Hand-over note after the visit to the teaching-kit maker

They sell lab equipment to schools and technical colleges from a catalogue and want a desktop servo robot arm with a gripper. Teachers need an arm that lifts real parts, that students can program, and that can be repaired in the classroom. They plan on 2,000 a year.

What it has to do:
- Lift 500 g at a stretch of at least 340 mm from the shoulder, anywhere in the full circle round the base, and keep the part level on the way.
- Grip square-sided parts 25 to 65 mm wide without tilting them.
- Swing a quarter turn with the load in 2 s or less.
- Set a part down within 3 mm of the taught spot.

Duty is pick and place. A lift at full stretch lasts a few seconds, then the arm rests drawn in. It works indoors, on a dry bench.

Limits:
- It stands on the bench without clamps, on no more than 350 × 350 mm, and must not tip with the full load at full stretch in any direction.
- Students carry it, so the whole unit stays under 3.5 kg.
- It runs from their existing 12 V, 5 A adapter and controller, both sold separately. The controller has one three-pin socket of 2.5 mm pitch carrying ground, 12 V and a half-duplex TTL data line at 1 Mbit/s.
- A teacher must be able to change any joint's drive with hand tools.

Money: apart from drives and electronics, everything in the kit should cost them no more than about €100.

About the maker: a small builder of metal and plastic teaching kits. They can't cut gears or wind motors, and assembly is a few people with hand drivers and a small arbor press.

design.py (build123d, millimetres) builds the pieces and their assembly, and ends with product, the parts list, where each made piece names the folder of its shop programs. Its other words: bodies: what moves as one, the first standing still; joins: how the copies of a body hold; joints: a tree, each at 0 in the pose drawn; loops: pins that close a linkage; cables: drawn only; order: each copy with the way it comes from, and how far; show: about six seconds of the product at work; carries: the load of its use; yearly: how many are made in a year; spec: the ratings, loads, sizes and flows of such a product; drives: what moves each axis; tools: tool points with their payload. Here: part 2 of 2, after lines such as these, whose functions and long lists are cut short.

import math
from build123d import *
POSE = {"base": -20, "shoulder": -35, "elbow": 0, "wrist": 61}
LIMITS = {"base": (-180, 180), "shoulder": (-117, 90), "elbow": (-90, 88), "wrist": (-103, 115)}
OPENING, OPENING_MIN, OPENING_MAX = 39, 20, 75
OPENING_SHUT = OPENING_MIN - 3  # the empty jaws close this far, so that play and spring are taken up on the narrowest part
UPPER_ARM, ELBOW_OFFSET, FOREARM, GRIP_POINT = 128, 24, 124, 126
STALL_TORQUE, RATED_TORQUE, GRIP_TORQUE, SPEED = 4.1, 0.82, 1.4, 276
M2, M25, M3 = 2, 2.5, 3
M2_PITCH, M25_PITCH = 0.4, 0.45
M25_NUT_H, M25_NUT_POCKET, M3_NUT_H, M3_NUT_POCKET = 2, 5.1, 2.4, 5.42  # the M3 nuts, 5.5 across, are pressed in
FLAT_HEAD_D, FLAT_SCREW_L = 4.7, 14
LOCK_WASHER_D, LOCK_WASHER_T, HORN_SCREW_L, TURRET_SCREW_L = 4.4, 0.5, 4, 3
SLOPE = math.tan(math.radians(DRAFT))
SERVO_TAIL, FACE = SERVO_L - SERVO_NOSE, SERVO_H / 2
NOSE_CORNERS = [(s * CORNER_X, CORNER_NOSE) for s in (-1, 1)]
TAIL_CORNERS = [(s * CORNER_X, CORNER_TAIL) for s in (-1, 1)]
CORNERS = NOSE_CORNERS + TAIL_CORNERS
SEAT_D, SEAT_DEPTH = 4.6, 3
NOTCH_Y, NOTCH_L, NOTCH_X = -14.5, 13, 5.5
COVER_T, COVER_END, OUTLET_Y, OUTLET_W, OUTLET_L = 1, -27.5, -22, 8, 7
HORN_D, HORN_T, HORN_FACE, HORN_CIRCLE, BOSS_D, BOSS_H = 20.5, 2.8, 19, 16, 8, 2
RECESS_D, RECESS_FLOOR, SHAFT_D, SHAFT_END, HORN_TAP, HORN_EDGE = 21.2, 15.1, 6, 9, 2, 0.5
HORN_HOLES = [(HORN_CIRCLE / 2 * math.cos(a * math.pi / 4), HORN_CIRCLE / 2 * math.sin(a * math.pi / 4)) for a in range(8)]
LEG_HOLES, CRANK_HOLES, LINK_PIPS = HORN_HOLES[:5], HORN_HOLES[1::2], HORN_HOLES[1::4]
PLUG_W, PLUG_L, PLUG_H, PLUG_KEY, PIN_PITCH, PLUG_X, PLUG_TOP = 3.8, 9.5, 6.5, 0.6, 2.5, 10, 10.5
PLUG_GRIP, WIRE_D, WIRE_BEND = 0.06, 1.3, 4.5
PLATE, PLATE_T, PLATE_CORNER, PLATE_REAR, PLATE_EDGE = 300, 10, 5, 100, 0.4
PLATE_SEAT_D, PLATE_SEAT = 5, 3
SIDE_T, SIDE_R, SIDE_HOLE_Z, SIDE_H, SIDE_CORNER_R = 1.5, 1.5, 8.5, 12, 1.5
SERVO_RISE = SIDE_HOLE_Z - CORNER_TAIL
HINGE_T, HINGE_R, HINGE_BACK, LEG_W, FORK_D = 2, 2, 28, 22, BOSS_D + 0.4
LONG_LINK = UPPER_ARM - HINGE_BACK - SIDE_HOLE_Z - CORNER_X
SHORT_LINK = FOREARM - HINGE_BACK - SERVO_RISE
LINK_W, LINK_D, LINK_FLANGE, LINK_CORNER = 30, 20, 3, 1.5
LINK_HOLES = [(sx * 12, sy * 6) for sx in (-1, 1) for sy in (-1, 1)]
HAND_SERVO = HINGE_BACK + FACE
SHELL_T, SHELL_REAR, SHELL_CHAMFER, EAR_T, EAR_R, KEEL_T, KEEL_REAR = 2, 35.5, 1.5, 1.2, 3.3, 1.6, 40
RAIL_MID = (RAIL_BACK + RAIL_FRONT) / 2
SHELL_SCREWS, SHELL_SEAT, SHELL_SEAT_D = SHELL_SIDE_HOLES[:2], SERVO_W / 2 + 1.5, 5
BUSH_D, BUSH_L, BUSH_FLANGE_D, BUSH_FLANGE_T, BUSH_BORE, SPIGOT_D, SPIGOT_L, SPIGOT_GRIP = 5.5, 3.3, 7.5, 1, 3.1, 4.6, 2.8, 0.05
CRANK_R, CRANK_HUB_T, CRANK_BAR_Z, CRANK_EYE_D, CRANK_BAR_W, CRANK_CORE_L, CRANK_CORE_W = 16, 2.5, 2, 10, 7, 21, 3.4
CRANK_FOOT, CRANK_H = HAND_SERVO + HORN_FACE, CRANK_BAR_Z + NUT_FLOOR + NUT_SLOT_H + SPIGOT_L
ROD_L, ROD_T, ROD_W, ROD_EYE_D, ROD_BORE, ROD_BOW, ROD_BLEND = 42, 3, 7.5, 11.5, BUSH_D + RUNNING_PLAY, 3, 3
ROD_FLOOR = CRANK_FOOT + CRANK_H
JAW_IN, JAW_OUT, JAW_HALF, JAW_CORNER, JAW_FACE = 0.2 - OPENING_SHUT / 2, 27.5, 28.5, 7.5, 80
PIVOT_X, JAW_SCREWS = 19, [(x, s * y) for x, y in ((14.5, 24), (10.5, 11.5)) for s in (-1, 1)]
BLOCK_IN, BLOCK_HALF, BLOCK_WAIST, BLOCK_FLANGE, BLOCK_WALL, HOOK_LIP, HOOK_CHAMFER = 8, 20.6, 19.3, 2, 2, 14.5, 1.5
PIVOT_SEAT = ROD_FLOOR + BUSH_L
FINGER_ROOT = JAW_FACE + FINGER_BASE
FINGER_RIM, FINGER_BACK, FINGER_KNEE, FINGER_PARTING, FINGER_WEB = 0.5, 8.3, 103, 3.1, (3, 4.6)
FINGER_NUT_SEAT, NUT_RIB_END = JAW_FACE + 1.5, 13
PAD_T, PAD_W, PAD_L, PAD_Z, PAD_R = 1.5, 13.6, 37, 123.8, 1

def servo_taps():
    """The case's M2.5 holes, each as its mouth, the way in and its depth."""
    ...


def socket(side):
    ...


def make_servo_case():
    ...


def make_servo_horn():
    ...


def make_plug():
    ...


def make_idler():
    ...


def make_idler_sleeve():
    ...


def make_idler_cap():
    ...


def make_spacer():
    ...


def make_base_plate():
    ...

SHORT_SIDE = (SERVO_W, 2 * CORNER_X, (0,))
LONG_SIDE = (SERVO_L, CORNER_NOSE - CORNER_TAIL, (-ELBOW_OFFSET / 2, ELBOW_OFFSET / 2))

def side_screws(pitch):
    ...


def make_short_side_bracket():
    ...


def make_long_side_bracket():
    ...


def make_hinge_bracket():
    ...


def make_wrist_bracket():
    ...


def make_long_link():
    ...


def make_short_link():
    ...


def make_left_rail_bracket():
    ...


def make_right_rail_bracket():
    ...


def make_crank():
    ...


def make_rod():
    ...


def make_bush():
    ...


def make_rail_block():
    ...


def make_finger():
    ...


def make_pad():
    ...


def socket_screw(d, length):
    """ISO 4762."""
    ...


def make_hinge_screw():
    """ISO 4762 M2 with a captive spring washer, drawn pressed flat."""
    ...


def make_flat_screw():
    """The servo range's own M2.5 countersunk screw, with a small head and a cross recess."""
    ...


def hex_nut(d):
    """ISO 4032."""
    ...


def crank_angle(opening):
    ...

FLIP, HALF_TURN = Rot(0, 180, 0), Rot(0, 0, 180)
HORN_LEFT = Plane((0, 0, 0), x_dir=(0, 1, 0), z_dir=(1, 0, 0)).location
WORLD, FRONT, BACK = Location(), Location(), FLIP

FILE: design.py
TURRET = Pos(0, 0, PLATE_T + FACE + HORN_FACE) * Rot(0, 0, POSE["base"])
UPPER = TURRET * Pos(0, 0, SERVO_RISE) * Rot(POSE["shoulder"], 0, 0)
ELBOW = UPPER * Pos(0, -ELBOW_OFFSET, UPPER_ARM) * Rot(90, 0, 0)
FORE = ELBOW * Rot(POSE["elbow"], 0, 0)
HAND = FORE * Pos(0, 0, FOREARM) * Rot(POSE["wrist"], 0, 0)
CRANK = HAND * Pos(0, 0, CRANK_FOOT) * Rot(0, 0, -crank_angle(OPENING))
HAND_SIDES = [HAND, HAND * HALF_TURN]
JAWS = [side * Pos(OPENING / 2, 0, 0) for side in HAND_SIDES]
CRANK_PINS = [CRANK * Pos(s * CRANK_R, 0, CRANK_H) for s in (1, -1)]
JAW_PINS = [jaw * Pos(PIVOT_X, 0, PIVOT_SEAT) * FLIP for jaw in JAWS]
ROD_ANGLE = math.degrees(math.asin(CRANK_R * math.sin(math.radians(crank_angle(OPENING))) / ROD_L))
RODS = [jaw * Pos(PIVOT_X, 0, ROD_FLOOR + (BUSH_L - ROD_T) / 2) * Rot(0, 0, ROD_ANGLE) * Pos(-ROD_L, 0, 0) for jaw in JAWS]

SERVOS = [Pos(0, 0, PLATE_T + FACE) * HALF_TURN, TURRET * Pos(0, 0, SERVO_RISE) * HORN_LEFT, ELBOW * HORN_LEFT,
          FORE * Pos(0, 0, FOREARM) * HORN_LEFT, HAND * Pos(0, 0, HAND_SERVO) * HALF_TURN]
HORNS = [TURRET * Pos(0, 0, -HORN_FACE), UPPER * HORN_LEFT, FORE * HORN_LEFT, HAND * HORN_LEFT, CRANK * Pos(0, 0, -HORN_FACE)]
LINKS = [UPPER * Pos(0, 0, HINGE_BACK), FORE * Pos(0, 0, HINGE_BACK)]
LINK_TIPS = [LINKS[0] * Pos(0, 0, LONG_LINK), LINKS[1] * Pos(0, 0, SHORT_LINK)]
SIDES = [TURRET, LINK_TIPS[0] * Pos(0, -ELBOW_OFFSET / 2, 0), LINK_TIPS[1]]
CONTROLLER_PLUG = Pos(-140, PLATE_REAR + 7, PLUG_W / 2 + PLUG_KEY) * Rot(0, -90, 180)


def corner_seats(n, corners, faces=(FRONT, BACK)):
    return [SERVOS[n] * Pos(x, y, 0) * face * Pos(0, 0, FACE) for face in faces for x, y in corners]


def jaw_screw_seat(x, y):
    """The flange's rear face, which has draft."""
    return JAW_FACE - BLOCK_FLANGE + abs(x - (BLOCK_IN if abs(y) > BLOCK_HALF else PIVOT_X)) * SLOPE


def jaw_nut_seat(x, y):
    """The floor of a pocket, or the base's front face, which has draft."""
    return FINGER_NUT_SEAT if abs(y) > BLOCK_HALF else FINGER_ROOT - (x - FINGER_PARTING) * SLOPE


# The corners of each servo that a bracket is bolted to get a spacer ring; the others keep the servo's own screws
SPACERS = [corner_seats(0, CORNERS, [BACK]), corner_seats(1, TAIL_CORNERS), corner_seats(2, CORNERS[::2]), corner_seats(3, TAIL_CORNERS), corner_seats(4, CORNERS)]
CASE_SCREWS = [corner_seats(0, CORNERS, [FRONT]), corner_seats(1, NOSE_CORNERS), corner_seats(2, CORNERS[1::2]), corner_seats(3, NOSE_CORNERS)]

if __name__ == "__main__":
    case, horn, plug, spacer, flat_screw = make_servo_case(), make_servo_horn(), make_plug(), make_spacer(), make_flat_screw()
    idler, sleeve, cap = make_idler(), make_idler_sleeve(), make_idler_cap()
    short_side, hinge = make_short_side_bracket(), make_hinge_bracket()
    block, finger, pad, rod, bush = make_rail_block(), make_finger(), make_pad(), make_rod(), make_bush()
    crank_screw, turret_screw, hinge_screw = socket_screw(M2, HORN_SCREW_L), socket_screw(M2, TURRET_SCREW_L), make_hinge_screw()
    m25 = {length: socket_screw(M25, length) for length in (4, 6, 8, 12, 17, 20)}
    pivot_screw, m25_nut, m3_nut = socket_screw(M3, 10), hex_nut(M25), hex_nut(M3)
    assembly = Compound(children=[
        WORLD * make_base_plate(),  # Base plate-1
        *[place * case for place in SERVOS],  # Servo case
        *[place * horn for place in HORNS],  # Servo horn
        *[place * BACK * idler for place in HORNS[1:4]],  # Idler
        *[place * BACK * sleeve for place in SERVOS[1:4]],  # Idler sleeve
        *[place * BACK * cap for place in SERVOS[1:4]],  # Idler cap
        *[place * spacer for places in SPACERS for place in places],  # Spacer ring
        *[place * short_side for place in SIDES[::2]],  # Short side bracket
        SIDES[1] * make_long_side_bracket(),  # Long side bracket-1
        *[place * hinge for place in (UPPER, FORE)],  # Hinge bracket
        HAND * make_wrist_bracket(),  # Wrist bracket-1
        LINKS[0] * make_long_link(),  # Long link-1
        LINKS[1] * make_short_link(),  # Short link-1
        HAND * make_left_rail_bracket(),  # Left rail bracket-1
        HAND * make_right_rail_bracket(),  # Right rail bracket-1
        CRANK * make_crank(),  # Crank-1
        *[place * rod for place in RODS],  # Rod
        *[place * bush for place in CRANK_PINS + JAW_PINS],  # Bush
        *[place * block for place in JAWS],  # Rail block
        *[place * finger for place in JAWS],  # Finger
        *[place * Pos(0, 0, PAD_Z) * HORN_LEFT * pad for place in JAWS],  # Pad
        *[place * socket(s) * plug for place in SERVOS[:4] for s in (-1, 1)],  # Plug
        SERVOS[4] * socket(1) * plug,  # Plug-9
        CONTROLLER_PLUG * plug,  # Plug-10
        *[place * Pos(0, 0, -SEAT_DEPTH) * m25[12] for places in CASE_SCREWS for place in places],  # Case screw
        *[Pos(x, -y, PLATE_SEAT) * FLIP * m25[20] for x, y in CORNERS],  # Base screw
        *[TURRET * Pos(x, y, SIDE_T) * turret_screw for x, y in HORN_HOLES],  # Turret screw
        *[place * face * Pos(x, y, HORN_FACE + HINGE_T) * hinge_screw for place in HORNS[1:4] for face in (FRONT, BACK) for x, y in LEG_HOLES],  # Hinge screw
        *[place * seat * flat_screw for place, side in zip(SIDES, (SHORT_SIDE, LONG_SIDE, SHORT_SIDE)) for seat in side_screws(side[1])],  # Side screw
        *[place * Pos(x, y, -HINGE_T) * FLIP * m25[8] for place in LINKS for x, y in LINK_HOLES],  # Link root screw
        *[place * Pos(x, y, LINK_FLANGE) * m25_nut for place in LINKS for x, y in LINK_HOLES],  # Link nut
        *[place * Pos(x, y, -LINK_FLANGE) * FLIP * m25[6] for place in LINK_TIPS for x, y in LINK_HOLES],  # Link tip screw
        *[place * Pos(0, 0, HINGE_T) * m25[17] for place in corner_seats(4, CORNERS, [BACK])],  # Wrist screw
        *[place * Pos(0, 0, EAR_T) * m25[12] for place in corner_seats(4, CORNERS, [FRONT])],  # Rail front screw
        *[HAND * Pos(s * SHELL_SEAT, y, z) * Rot(0, 90 * s, 0) * m25[4] for s in (1, -1) for y, z in SHELL_SCREWS],  # Rail side screw
        *[CRANK * Pos(x, y, CRANK_HUB_T) * crank_screw for x, y in CRANK_HOLES],  # Crank screw
        *[place * Pos(0, 0, BUSH_L + BUSH_FLANGE_T) * pivot_screw for place in CRANK_PINS + JAW_PINS],  # Pivot screw
        *[place * Pos(0, 0, -SPIGOT_L - M3_NUT_H) * Rot(0, 0, 90) * m3_nut for place in CRANK_PINS],  # Pivot nut
        *[place * Pos(0, 0, -SPIGOT_L - M3_NUT_H) * m3_nut for place in JAW_PINS],  # Pivot nut
        *[place * Pos(x, y, jaw_screw_seat(x, y)) * FLIP * m25[8] for place in JAWS for x, y in JAW_SCREWS],  # Finger screw
        *[place * Pos(x, y, jaw_nut_seat(x, y)) * m25_nut for place in JAWS for x, y in JAW_SCREWS],  # Finger nut
    ])


def spot(frame, *point):
    return [round(v, 3) for v in (frame * Pos(*point)).position]


def way(frame, *direction):
    return [round(v, 6) for v in (frame * Pos(*direction)).position - frame.position]


def copies(name, first, last=None):
    return [f"{name}-{n}" for n in range(first, (last or first) + 1)]


def put(names, frame=None, direction=(0, 0, 1), travel=25):
    return {"put": names} if frame is None else {"put": names, "from": way(frame, *direction), "travel": travel}


def threads(holes, d, pitch):
    return [{"male": False, "d": d, "pitch": pitch, "from": list(mouth), "to": list(Vector(mouth) + Vector(into) * depth)} for mouth, into, depth in holes]


# Bus leads. A corner of a lead is its body, its frame, the middle wire's point, the step to the next wire, and its bend radius.

def lead(corners):
    wires = []
    for k in (-1, 0, 1):
        points = [Vector(spot(frame, *(Vector(point) + Vector(step) * k))) for _, frame, point, step, _ in corners]
        runs = [(b - a).normalized() for a, b in zip(points, points[1:])]
        through = [(corners[0][0], points[0], runs[0])]
        for corner, point, before, after in zip(corners[1:], points[1:], runs, runs[1:]):
            body, radius, half = corner[0], corner[4], math.radians(before.get_angle(after)) / 2
            setback, inset = radius * math.tan(half), radius / math.cos(half) - radius
            crown = [(body, point + (after - before).normalized() * inset, (before + after).normalized())] if half > math.pi / 6 else []
            through += [(body, point - before * setback, before), *crown, (body, point + after * setback, after)]
        through.append((corners[-1][0], points[-1], runs[-1]))
        through = through[:1] + [b for a, b in zip(through, through[1:]) if (b[1] - a[1]).dot(a[2]) > 0.5]
        wires.append({"d": WIRE_D, "finish": "black rubber", "through": [[body, [round(v, 2) for v in at], [round(v, 3) for v in run]] for body, at, run in through]})
    return wires


def out_of_plug(body, frame, side, depth):
    """A servo's two sockets face opposite ways, and each wire keeps its pin."""
    step = (0, side * PIN_PITCH, 0)
    return [(body, frame, (side * PLUG_X, NOTCH_Y, 1.5 - PLUG_TOP), step, 0), (body, frame, (side * PLUG_X, NOTCH_Y, -depth), step, WIRE_BEND)]


def through_idler(body, frame, side):
    step = (1.15, side * 0.8, 0)
    return out_of_plug(body, frame, side, 16) + [(body, frame, (-side * 0.3, 0.4, -8.2), step, WIRE_BEND), (body, frame, (0, 0, -HORN_FACE), step, WIRE_BEND)]


def through_outlet(body, frame, side):
    """Under the cable cover, which holds the wires clear of the hinge bracket, to its outlet."""
    depth = FACE - COVER_T - WIRE_D
    return out_of_plug(body, frame, side, depth) + [(body, frame, (0, OUTLET_Y, -depth), (0, side * 1.8, 0), WIRE_BEND)]


def through_link(body, frame, length):
    step, out, inside = (0, WIRE_D, 0), -HORN_FACE - 8, -9
    return [(body, frame, (out, 0, 0), step, WIRE_BEND), (body, frame, (out, 0, HINGE_BACK + 1), step, 8), (body, frame, (inside, 0, HINGE_BACK + 9), step, 6),
            (body, frame, (inside, 0, HINGE_BACK + length - 9), step, 6), (body, frame, (out + 2, 0, HINGE_BACK + length - 2), step, 6)]


# The leads are bought 240, 240, 240, 180 and 100 long; their spare length is not drawn
LEADS = [
    # Controller to the base servo
    out_of_plug("base", SERVOS[0], 1, 15) + [
        ("base", WORLD, (-32, -NOTCH_Y, PLATE_T + 2), (-1, -1.7, 0), 20), ("base", WORLD, (-85, PLATE_REAR + 7, PLATE_T + 2), (-1, -1.7, 0), 25),
        ("base", CONTROLLER_PLUG, (0, 0, -15), (0, 2, 0), 30), ("base", CONTROLLER_PLUG, (0, 0, 1.5), (0, PIN_PITCH, 0), 0)],
    # Base to shoulder servo: behind the base, below the sweep of the upper arm, and up in a free loop that lets the turret turn half a turn each way
    out_of_plug("base", SERVOS[0], -1, 15) + [
        ("base", WORLD, (26, -NOTCH_Y, PLATE_T + 2), (-1.6, 2, 0), 8), ("base", WORLD, (24, 44, PLATE_T + 8), (-1.4, -1.4, 1), 12),
        ("base", WORLD, (-30, 46, PLATE_T + 16), (-0.2, 0.6, 2), 14),
        ("turret", SERVOS[1], (2, OUTLET_Y - 2, -HORN_FACE - 24), (0, 1.9, 0), 10)] + through_outlet("turret", SERVOS[1], 1)[::-1],
    # Shoulder to elbow servo, through the idler and the long link
    through_idler("turret", SERVOS[1], -1) + through_link("upper arm", UPPER, LONG_LINK) + [
        ("upper arm", SERVOS[2], (0, OUTLET_Y, -HORN_FACE - 6), (0, -1.6, 0), WIRE_BEND)] + through_outlet("upper arm", SERVOS[2], -1)[::-1],
    # Elbow to wrist servo, through the idler and the short link
    through_idler("upper arm", SERVOS[2], 1) + through_link("forearm", FORE, SHORT_LINK) + [
        ("forearm", SERVOS[3], (0, OUTLET_Y, -HORN_FACE - 7), (0.6, 1.6, -1.5), WIRE_BEND)] + through_outlet("forearm", SERVOS[3], 1)[::-1],
    # Wrist to gripper servo, through the idler
    through_idler("forearm", SERVOS[3], -1) + [
        ("hand", HAND, (-HORN_FACE - 12, 0, 0), (-1.3, -0.1, -1.3), 8), ("hand", SERVOS[4], (HORN_FACE + 12, NOTCH_Y, -15), (0.5, 2, 0.5), 10)] + out_of_plug("hand", SERVOS[4], 1, 15)[::-1],
]


def servo(n):
    return [f"Servo case-{n}", f"Servo horn-{n}"]


def pitch_servo(n):
    """The shoulder, elbow or wrist servo with its plugs, idler set and corner fittings."""
    frame, first = SERVOS[n - 1], 4 * n - 3
    front, back = (frame, (0, 0, 1)), (frame, (0, 0, -1))
    return {"group": f"servo {n}", "steps": [
        put(servo(n)), put(copies("Case screw", first, first + 1) + copies("Spacer ring", first, first + 1), *front),
        put(copies("Case screw", first + 2, first + 3) + copies("Spacer ring", first + 2, first + 3) + copies("Plug", 2 * n - 1, 2 * n), *back),
        put(copies("Idler sleeve", n - 1), *back), put(copies("Idler", n - 1), *back), put(copies("Idler cap", n - 1), *back)]}


def servo_into_bracket(n):
    frame, first = SIDES[n - 2], 4 * n - 7
    return [pitch_servo(n), put([f"@servo {n}"], frame, travel=30),
            put(copies("Side screw", first, first + 1), frame, (-1, 0, 0)), put(copies("Side screw", first + 2, first + 3), frame, (1, 0, 0))]


def onto_joint(group, frame, n):
    return [put([f"@{group}"], frame, travel=50), put(copies("Hinge screw", 10 * n - 9, 10 * n - 5), frame, (1, 0, 0)),
            put(copies("Hinge screw", 10 * n - 4, 10 * n), frame, (-1, 0, 0))]


def limb(group, n, beam, bracket):
    frame, four = LINKS[n - 1], (4 * n - 3, 4 * n)
    beside = lambda name, rise: [{"put": [f"{name}-{four[0] + k}" for k in pair], "path": [way(frame, 0, 0, rise), way(frame, 0, out, 0)]} for pair, out in (((0, 2), -20), ((1, 3), 20))]
    return [{"group": group, "steps": [
        put([beam]), put([bracket], frame), *beside("Link tip screw", -10), *beside("Link nut", 4),
        put(copies("Hinge bracket", n), frame, (0, 0, -1)), put(copies("Link root screw", *four), frame, (0, 0, -1), 12), *servo_into_bracket(n + 2)]},
        *onto_joint(group, frame, n)]


def jaw(n):
    frame, four, rearward, outward = JAWS[n - 1], (4 * n - 3, 4 * n), (0, 0, -1), (1, 0, 0)
    return [{"group": f"jaw {n}", "steps": [
        put(copies("Rail block", n)), put(copies("Pivot nut", n + 2), frame), put(copies("Finger", n), frame),
        put(copies("Finger nut", four[0], four[0] + 1), frame, travel=10), put(copies("Finger nut", four[1] - 1, four[1]), frame, outward), put(copies("Finger screw", *four), frame, rearward), put(copies("Rod", n), frame, (-1, 0, 0), 45), put(copies("Bush", n + 2), frame, rearward),
        put(copies("Pivot screw", n + 2), frame, rearward), put(copies("Pad", n), frame, (-1, 0, 0))]},
        put([f"@jaw {n}"], frame, outward, 75)]


def jaw_body(n):
    return [f"{name}-{n}" for name in ("Rail block", "Finger", "Pad")] + [f"{name}-{n + 2}" for name in ("Bush", "Pivot screw", "Pivot nut")] + [
        name for kind in ("Finger screw", "Finger nut") for name in copies(kind, 4 * n - 3, 4 * n)]


def servo_body(n):
    """A pitch servo's case with all that is fixed to it."""
    return ([f"Servo case-{n}", f"Idler sleeve-{n - 1}", f"Idler cap-{n - 1}"] + copies("Plug", 2 * n - 1, 2 * n) + copies("Side screw", 4 * n - 7, 4 * n - 4)
            + copies("Spacer ring", 4 * n - 3, 4 * n) + copies("Case screw", 4 * n - 3, 4 * n))


def hinge_body(n):
    return [f"Servo horn-{n + 1}", f"Idler-{n}"] + copies("Hinge screw", 10 * n - 9, 10 * n)


def link_body(n):
    return [f"Hinge bracket-{n}"] + [name for kind in ("Link root screw", "Link nut", "Link tip screw") for name in copies(kind, 4 * n - 3, 4 * n)]


def arm_joint(name, on, moves, frame, axis):
    return {"name": name, "type": "hinge", "on": on, "moves": moves, "at": spot(frame, 0, 0, 0), "axis": way(frame, *axis), "range": [v - POSE[name] for v in LIMITS[name]]}


def crank_turn(opening):
    return round(crank_angle(OPENING) - crank_angle(opening), 1)


def reach_to(angles, opening, seconds):
    return {"move": {**{name: angle - POSE[name] for name, angle in zip(POSE, angles)}, "gripper": crank_turn(opening)}, "seconds": seconds}


def made(folder, material, finish, **more):
    return {"folder": folder, "material": material, "finish": finish, **more}


SERVO_NAME = "bus servo XM430-W350-T 12 V 2.3 A, 4.1 N m, metal gears 353.5:1, 12-bit magnetic encoder and driver board inside"
BLACK_METAL, BLACK_PLASTIC, STEEL = "#444446 anodised aluminium", "#3e3e40 plastic", "stainless steel"
SHEET, NYLON, ACETAL = "aluminium 5052-H32", "PA6-GF30", "acetal (POM)"
HORN_THREADS = threads([((x, y, HORN_FACE), (0, 0, -1), HORN_TAP) for x, y in HORN_HOLES], M2, M2_PITCH)

product = {
    "name": "Desktop servo arm with parallel gripper",
    "yearly": 2000,
    "pieces": {
        "Base plate": made("base_plate", "aluminium 6061-T6", "#e4e2de anodised aluminium"),
        "Short side bracket": made("short_side_bracket", SHEET, BLACK_METAL),
        "Long side bracket": made("long_side_bracket", SHEET, BLACK_METAL),
        "Hinge bracket": made("hinge_bracket", SHEET, BLACK_METAL),
        "Wrist bracket": made("wrist_bracket", SHEET, BLACK_METAL),
        "Long link": made("long_link", NYLON, BLACK_PLASTIC),
        "Short link": made("short_link", NYLON, BLACK_PLASTIC),
        "Left rail bracket": made("left_rail_bracket", NYLON, BLACK_PLASTIC),
        "Right rail bracket": made("right_rail_bracket", NYLON, BLACK_PLASTIC),
        "Crank": made("crank", NYLON, BLACK_PLASTIC),
        "Rod": made("rod", NYLON, BLACK_PLASTIC),
        "Bush": made("bush", "brass C360", "nickel"),
        "Rail block": made("rail_block", ACETAL, BLACK_PLASTIC),
        "Finger": made("finger", NYLON, BLACK_PLASTIC),
        "Pad": made("pad", "rubber NBR", "#4a4a4a rubber"),
        "Idler": made("idler", "aluminium 6061-T6", "aluminium"),
        "Idler sleeve": made("idler_sleeve", ACETAL, BLACK_PLASTIC),
        "Idler cap": made("idler_cap", ACETAL, BLACK_PLASTIC, flexible=True),  # a clip: its thin arms spring inward to pass the sleeve
        "Spacer ring": made("spacer_ring", NYLON, BLACK_PLASTIC),
        "Servo case": {"bought": SERVO_NAME, "material": "aluminium", "finish": BLACK_METAL, "grams": 76, "threads": threads(servo_taps(), M25, M25_PITCH)},
        "Servo horn": {"bought": SERVO_NAME, "material": "aluminium", "finish": BLACK_METAL, "grams": 4, "threads": HORN_THREADS},
        "Plug": {"bought": "JST EHR-3 plug, 3 pins, 2.5 mm pitch, 3 A, crimped on 21 AWG wire", "material": "PA6", "finish": "white plastic", "grams": 0.4},
        # Every screw has a locking patch on its thread
        "Case screw": {"bought": "ISO4762 M2.5x12", "finish": "blackened steel"},
        "Base screw": {"bought": "ISO4762 M2.5x20", "finish": STEEL},
        # The horn takes 2 of thread at most. Turret, hinge and crank screws go 1.5 deep, and 1.85 with all tolerances against them
        "Turret screw": {"bought": "ISO4762 M2x3", "finish": STEEL},
        "Hinge screw": {"bought": "socket cap screw M2 x 4 with captive spring washer 4.4 x 0.5", "material": "steel", "finish": STEEL, "grams": 0.3,
                        "threads": [{"male": True, "d": M2, "pitch": M2_PITCH, "from": [0, 0, 0], "to": [0, 0, LOCK_WASHER_T - HORN_SCREW_L]}]},
        "Side screw": {"bought": "countersunk screw M2.5 x 14, head 4.7, the servo range's own", "material": "steel", "finish": STEEL, "grams": 0.55,
                       "threads": [{"male": True, "d": M25, "pitch": M25_PITCH, "from": [0, 0, -SIDE_T], "to": [0, 0, -FLAT_SCREW_L]}]},
        "Link root screw": {"bought": "ISO4762 M2.5x8", "finish": STEEL},
        "Link nut": {"bought": "ISO4032 M2.5", "finish": "blackened steel"},
        "Link tip screw": {"bought": "ISO4762 M2.5x6", "finish": STEEL},
        "Wrist screw": {"bought": "socket cap screw M2.5 x 17, the servo range's own length", "material": "steel", "finish": STEEL, "grams": 0.9,
                        "threads": [{"male": True, "d": M25, "pitch": M25_PITCH, "from": [0, 0, 0], "to": [0, 0, -17]}]},
        "Rail front screw": {"bought": "ISO4762 M2.5x12", "finish": STEEL},
        "Rail side screw": {"bought": "ISO4762 M2.5x4", "finish": STEEL},
        "Crank screw": {"bought": "ISO4762 M2x4", "finish": STEEL},
        "Pivot screw": {"bought": "ISO4762 M3x10", "finish": STEEL},
        "Pivot nut": {"bought": "ISO4032 M3", "finish": STEEL},
        "Finger screw": {"bought": "ISO4762 M2.5x8", "finish": STEEL},
        "Finger nut": {"bought": "ISO4032 M2.5", "finish": "blackened steel"},
    },
    "bodies": {
        "base": ["Base plate-1", "Servo case-1"],
        "turret": ["Servo horn-1", "Short side bracket-1"] + copies("Turret screw", 1, 8) + servo_body(2),
        "upper arm": ["Long link-1", "Long side bracket-1"] + hinge_body(1) + link_body(1) + servo_body(3),
        "forearm": ["Short link-1", "Short side bracket-2"] + hinge_body(2) + link_body(2) + servo_body(4),
        "hand": ["Wrist bracket-1", "Servo case-5", "Left rail bracket-1", "Right rail bracket-1", "Plug-9"] + hinge_body(3) + copies("Spacer ring", 17, 24)
        + copies("Wrist screw", 1, 4) + copies("Rail front screw", 1, 4) + copies("Rail side screw", 1, 4),
        "crank": ["Servo horn-5", "Crank-1"] + copies("Crank screw", 1, 4) + copies("Bush", 1, 2) + copies("Pivot screw", 1, 2) + copies("Pivot nut", 1, 2),
        "left rod": ["Rod-1"], "right rod": ["Rod-2"], "left jaw": jaw_body(1), "right jaw": jaw_body(2),
    },
    "joins": [[f"Pad-{n}", f"Finger-{n}", "glue"] for n in (1, 2)] + [[f"Idler cap-{n}", f"Servo case-{n + 1}", "snap"] for n in (1, 2, 3)]
    + [[f"Plug-{n}", f"Servo case-{(n + 1) // 2}", "press"] for n in range(1, 10)]
    + [[f"Spacer ring-{n}", f"Servo case-{min((n + 3) // 4, 5)}", "press"] for n in range(1, 25)]
    + [[f"{name}-{n}", seat, "press"] for name in ("Bush", "Pivot nut") for n, seat in enumerate(["Crank-1", "Crank-1", "Rail block-1", "Rail block-2"], 1)],
    # The ranges are limits in software. Each joint runs through its own; the motion program must keep the arm out of poses in which it would meet itself or the plate.
    "joints": [
        arm_joint("base", "base", "turret", TURRET, (0, 0, 1)),
        arm_joint("shoulder", "turret", "upper arm", UPPER, (1, 0, 0)),
        arm_joint("elbow", "upper arm", "forearm", FORE, (1, 0, 0)),
        arm_joint("wrist", "forearm", "hand", HAND, (1, 0, 0)),
        {"name": "gripper", "type": "hinge", "on": "hand", "moves": "crank", "at": spot(CRANK, 0, 0, 0), "axis": way(HAND, 0, 0, 1),
         "range": [crank_turn(OPENING_SHUT), crank_turn(OPENING_MAX)]},
        *[{"name": f"{side} rod", "type": "hinge", "on": "crank", "moves": f"{side} rod", "at": spot(pin, 0, 0, BUSH_L / 2), "axis": way(HAND, 0, 0, 1)}
          for side, pin in zip(("left", "right"), CRANK_PINS)],
        *[{"name": f"{side} jaw", "type": "slide", "on": "hand", "moves": f"{side} jaw", "at": spot(frame, PIVOT_X, 0, RAIL_MID), "axis": way(frame, 1, 0, 0),
           "range": [(OPENING_SHUT - OPENING) / 2, (OPENING_MAX - OPENING) / 2]} for side, frame in zip(("left", "right"), JAWS)],
    ],
    "loops": [{"between": [f"{side} rod", f"{side} jaw"], "at": spot(pin, 0, 0, BUSH_L / 2), "axis": way(HAND, 0, 0, 1)} for side, pin in zip(("left", "right"), JAW_PINS)],
    # Rated is the servo maker's guide for lasting loads, a fifth of stall; the speed is that without load.
    # The payload is a pick-and-place rating. At full reach it asks 2.9 N m of the shoulder and 1.7 of the elbow, which they give for a move; the arm waits drawn in.
    "drives": [{"joint": name, "by": servo(n), "rated": RATED_TORQUE, "peak": STALL_TORQUE, "speed": SPEED, "brake": False} for n, name in enumerate([*POSE, "gripper"], 1)],
    "tools": [{"on": "Left rail bracket-1", "at": spot(HAND, 0, 0, GRIP_POINT), "payload_kg": 0.5}],
    "carries": [{"on": ["Pad-1", "Pad-2"], "newtons": 5}],
    # Supply: one rail, 12 V and 5 A, from an adapter through the controller's power switch, which cuts all five drives. Both are sold apart and left out, as is the kit's latching stop button, which plugs into the adapter's lead.
    # Every lead has three 21 AWG wires: ground, 12 V and half-duplex TTL data at 1 Mbit/s. The two sockets of a servo are in parallel.
    # Each servo holds its motor (2.3 A at stall), bridge, encoder and current and temperature sensors. There are no brakes or fans.
    # With its address each servo is given a current limit: base 0.4 A, shoulder 1.9, elbow 1.2, wrist 0.5 and gripper 0.8. With 0.2 A for their boards the sum cannot pass the adapter's 5 A.
    # Lead 1 carries all five: 2.5 A at their rated torque, and 4 A with the payload at full reach. That is over the plugs' lasting 3 A, so the motion program allows it for a few seconds only.
    # Plug-10 goes into the controller. Lead 1 feeds the base servo, lead 2 the shoulder, lead 3 the elbow, lead 4 the wrist and lead 5 the gripper.
    "cables": [wire for corners in LEADS for wire in lead(corners)],
    "order": [
        put(servo(1)), put(copies("Case screw", 1, 4), WORLD), put(copies("Spacer ring", 1, 4) + copies("Plug", 1, 2), WORLD, (0, 0, -1)),
        put(["Base plate-1"], WORLD, (0, 0, -1)), put(copies("Base screw", 1, 4), WORLD, (0, 0, -1), 30),
        put(["Short side bracket-1"], WORLD), put(copies("Turret screw", 1, 8), WORLD), *servo_into_bracket(2),
        *limb("upper arm", 1, "Long link-1", "Long side bracket-1"), *limb("forearm", 2, "Short link-1", "Short side bracket-2"),
        {"group": "hand", "steps": [
            put(servo(5)), put(copies("Spacer ring", 17, 20), HAND), put(copies("Spacer ring", 21, 24) + ["Plug-9"], HAND, (0, 0, -1)),
            put(["Left rail bracket-1"], HAND, travel=40), put(["Right rail bracket-1"], HAND, travel=40), put(copies("Rail front screw", 1, 4), HAND),
            put(copies("Rail side screw", 1, 2), HAND, (1, 0, 0)), put(copies("Rail side screw", 3, 4), HAND, (-1, 0, 0)),
            {"group": "crank", "steps": [put(["Crank-1"]), put(copies("Pivot nut", 1, 2), CRANK, (0, 1, 0))]}, put(["@crank"], HAND), put(copies("Crank screw", 1, 4), HAND),
            *jaw(1), *jaw(2), put(copies("Bush", 1, 2), HAND), put(copies("Pivot screw", 1, 2), HAND),
            put(["Wrist bracket-1"], HAND, (0, 0, -1)), put(copies("Wrist screw", 1, 4), HAND, (0, 0, -1))]},
        *onto_joint("hand", HAND, 3), put(["Plug-10"], WORLD),
    ],
    "show": [
        reach_to((-35, 0, -5, 85), OPENING_MAX, 1), reach_to((-35, 12, 10, 68), OPENING_MAX, 0.7), reach_to((-35, 12, 10, 68), OPENING_MIN, 0.5),
        reach_to((-10, -15, -45, 20), OPENING_MIN, 0.9), reach_to((40, 0, -10, 75), OPENING_MIN, 0.8), reach_to((40, 12, 10, 68), OPENING_MIN, 0.6),
        reach_to((40, 12, 10, 68), OPENING_MAX, 0.5), reach_to(POSE.values(), OPENING, 1.2),
    ],
    # 700 g of arm and 2430 g of plate.
    # The dry rails take half of the rod's pull. At mid-stroke, where the grip is weakest, the pads press with 20 N at the current limit set for a pick (0.8 A, 1.4 N m),
    # and with 12 N at the lasting 0.82 N m, which still holds the payload. Rods, pivots and hooks also bear a stall with no limit set: 270 N in each rod, 180 N on each hook.
    "spec": {"grams": 3130, "volts": 12, "watts": 60,
             "loads": [{"joint": "gripper", "newton_metres": STALL_TORQUE}, {"joint": "shoulder", "newton_metres": STALL_TORQUE}],
             "work": [{"drive": "gripper", "by": "motor", "out": "left jaw", "travel": (OPENING_MAX - OPENING_SHUT) / 2, "newtons": 20, "rated": 1000 * GRIP_TORQUE}]},
}
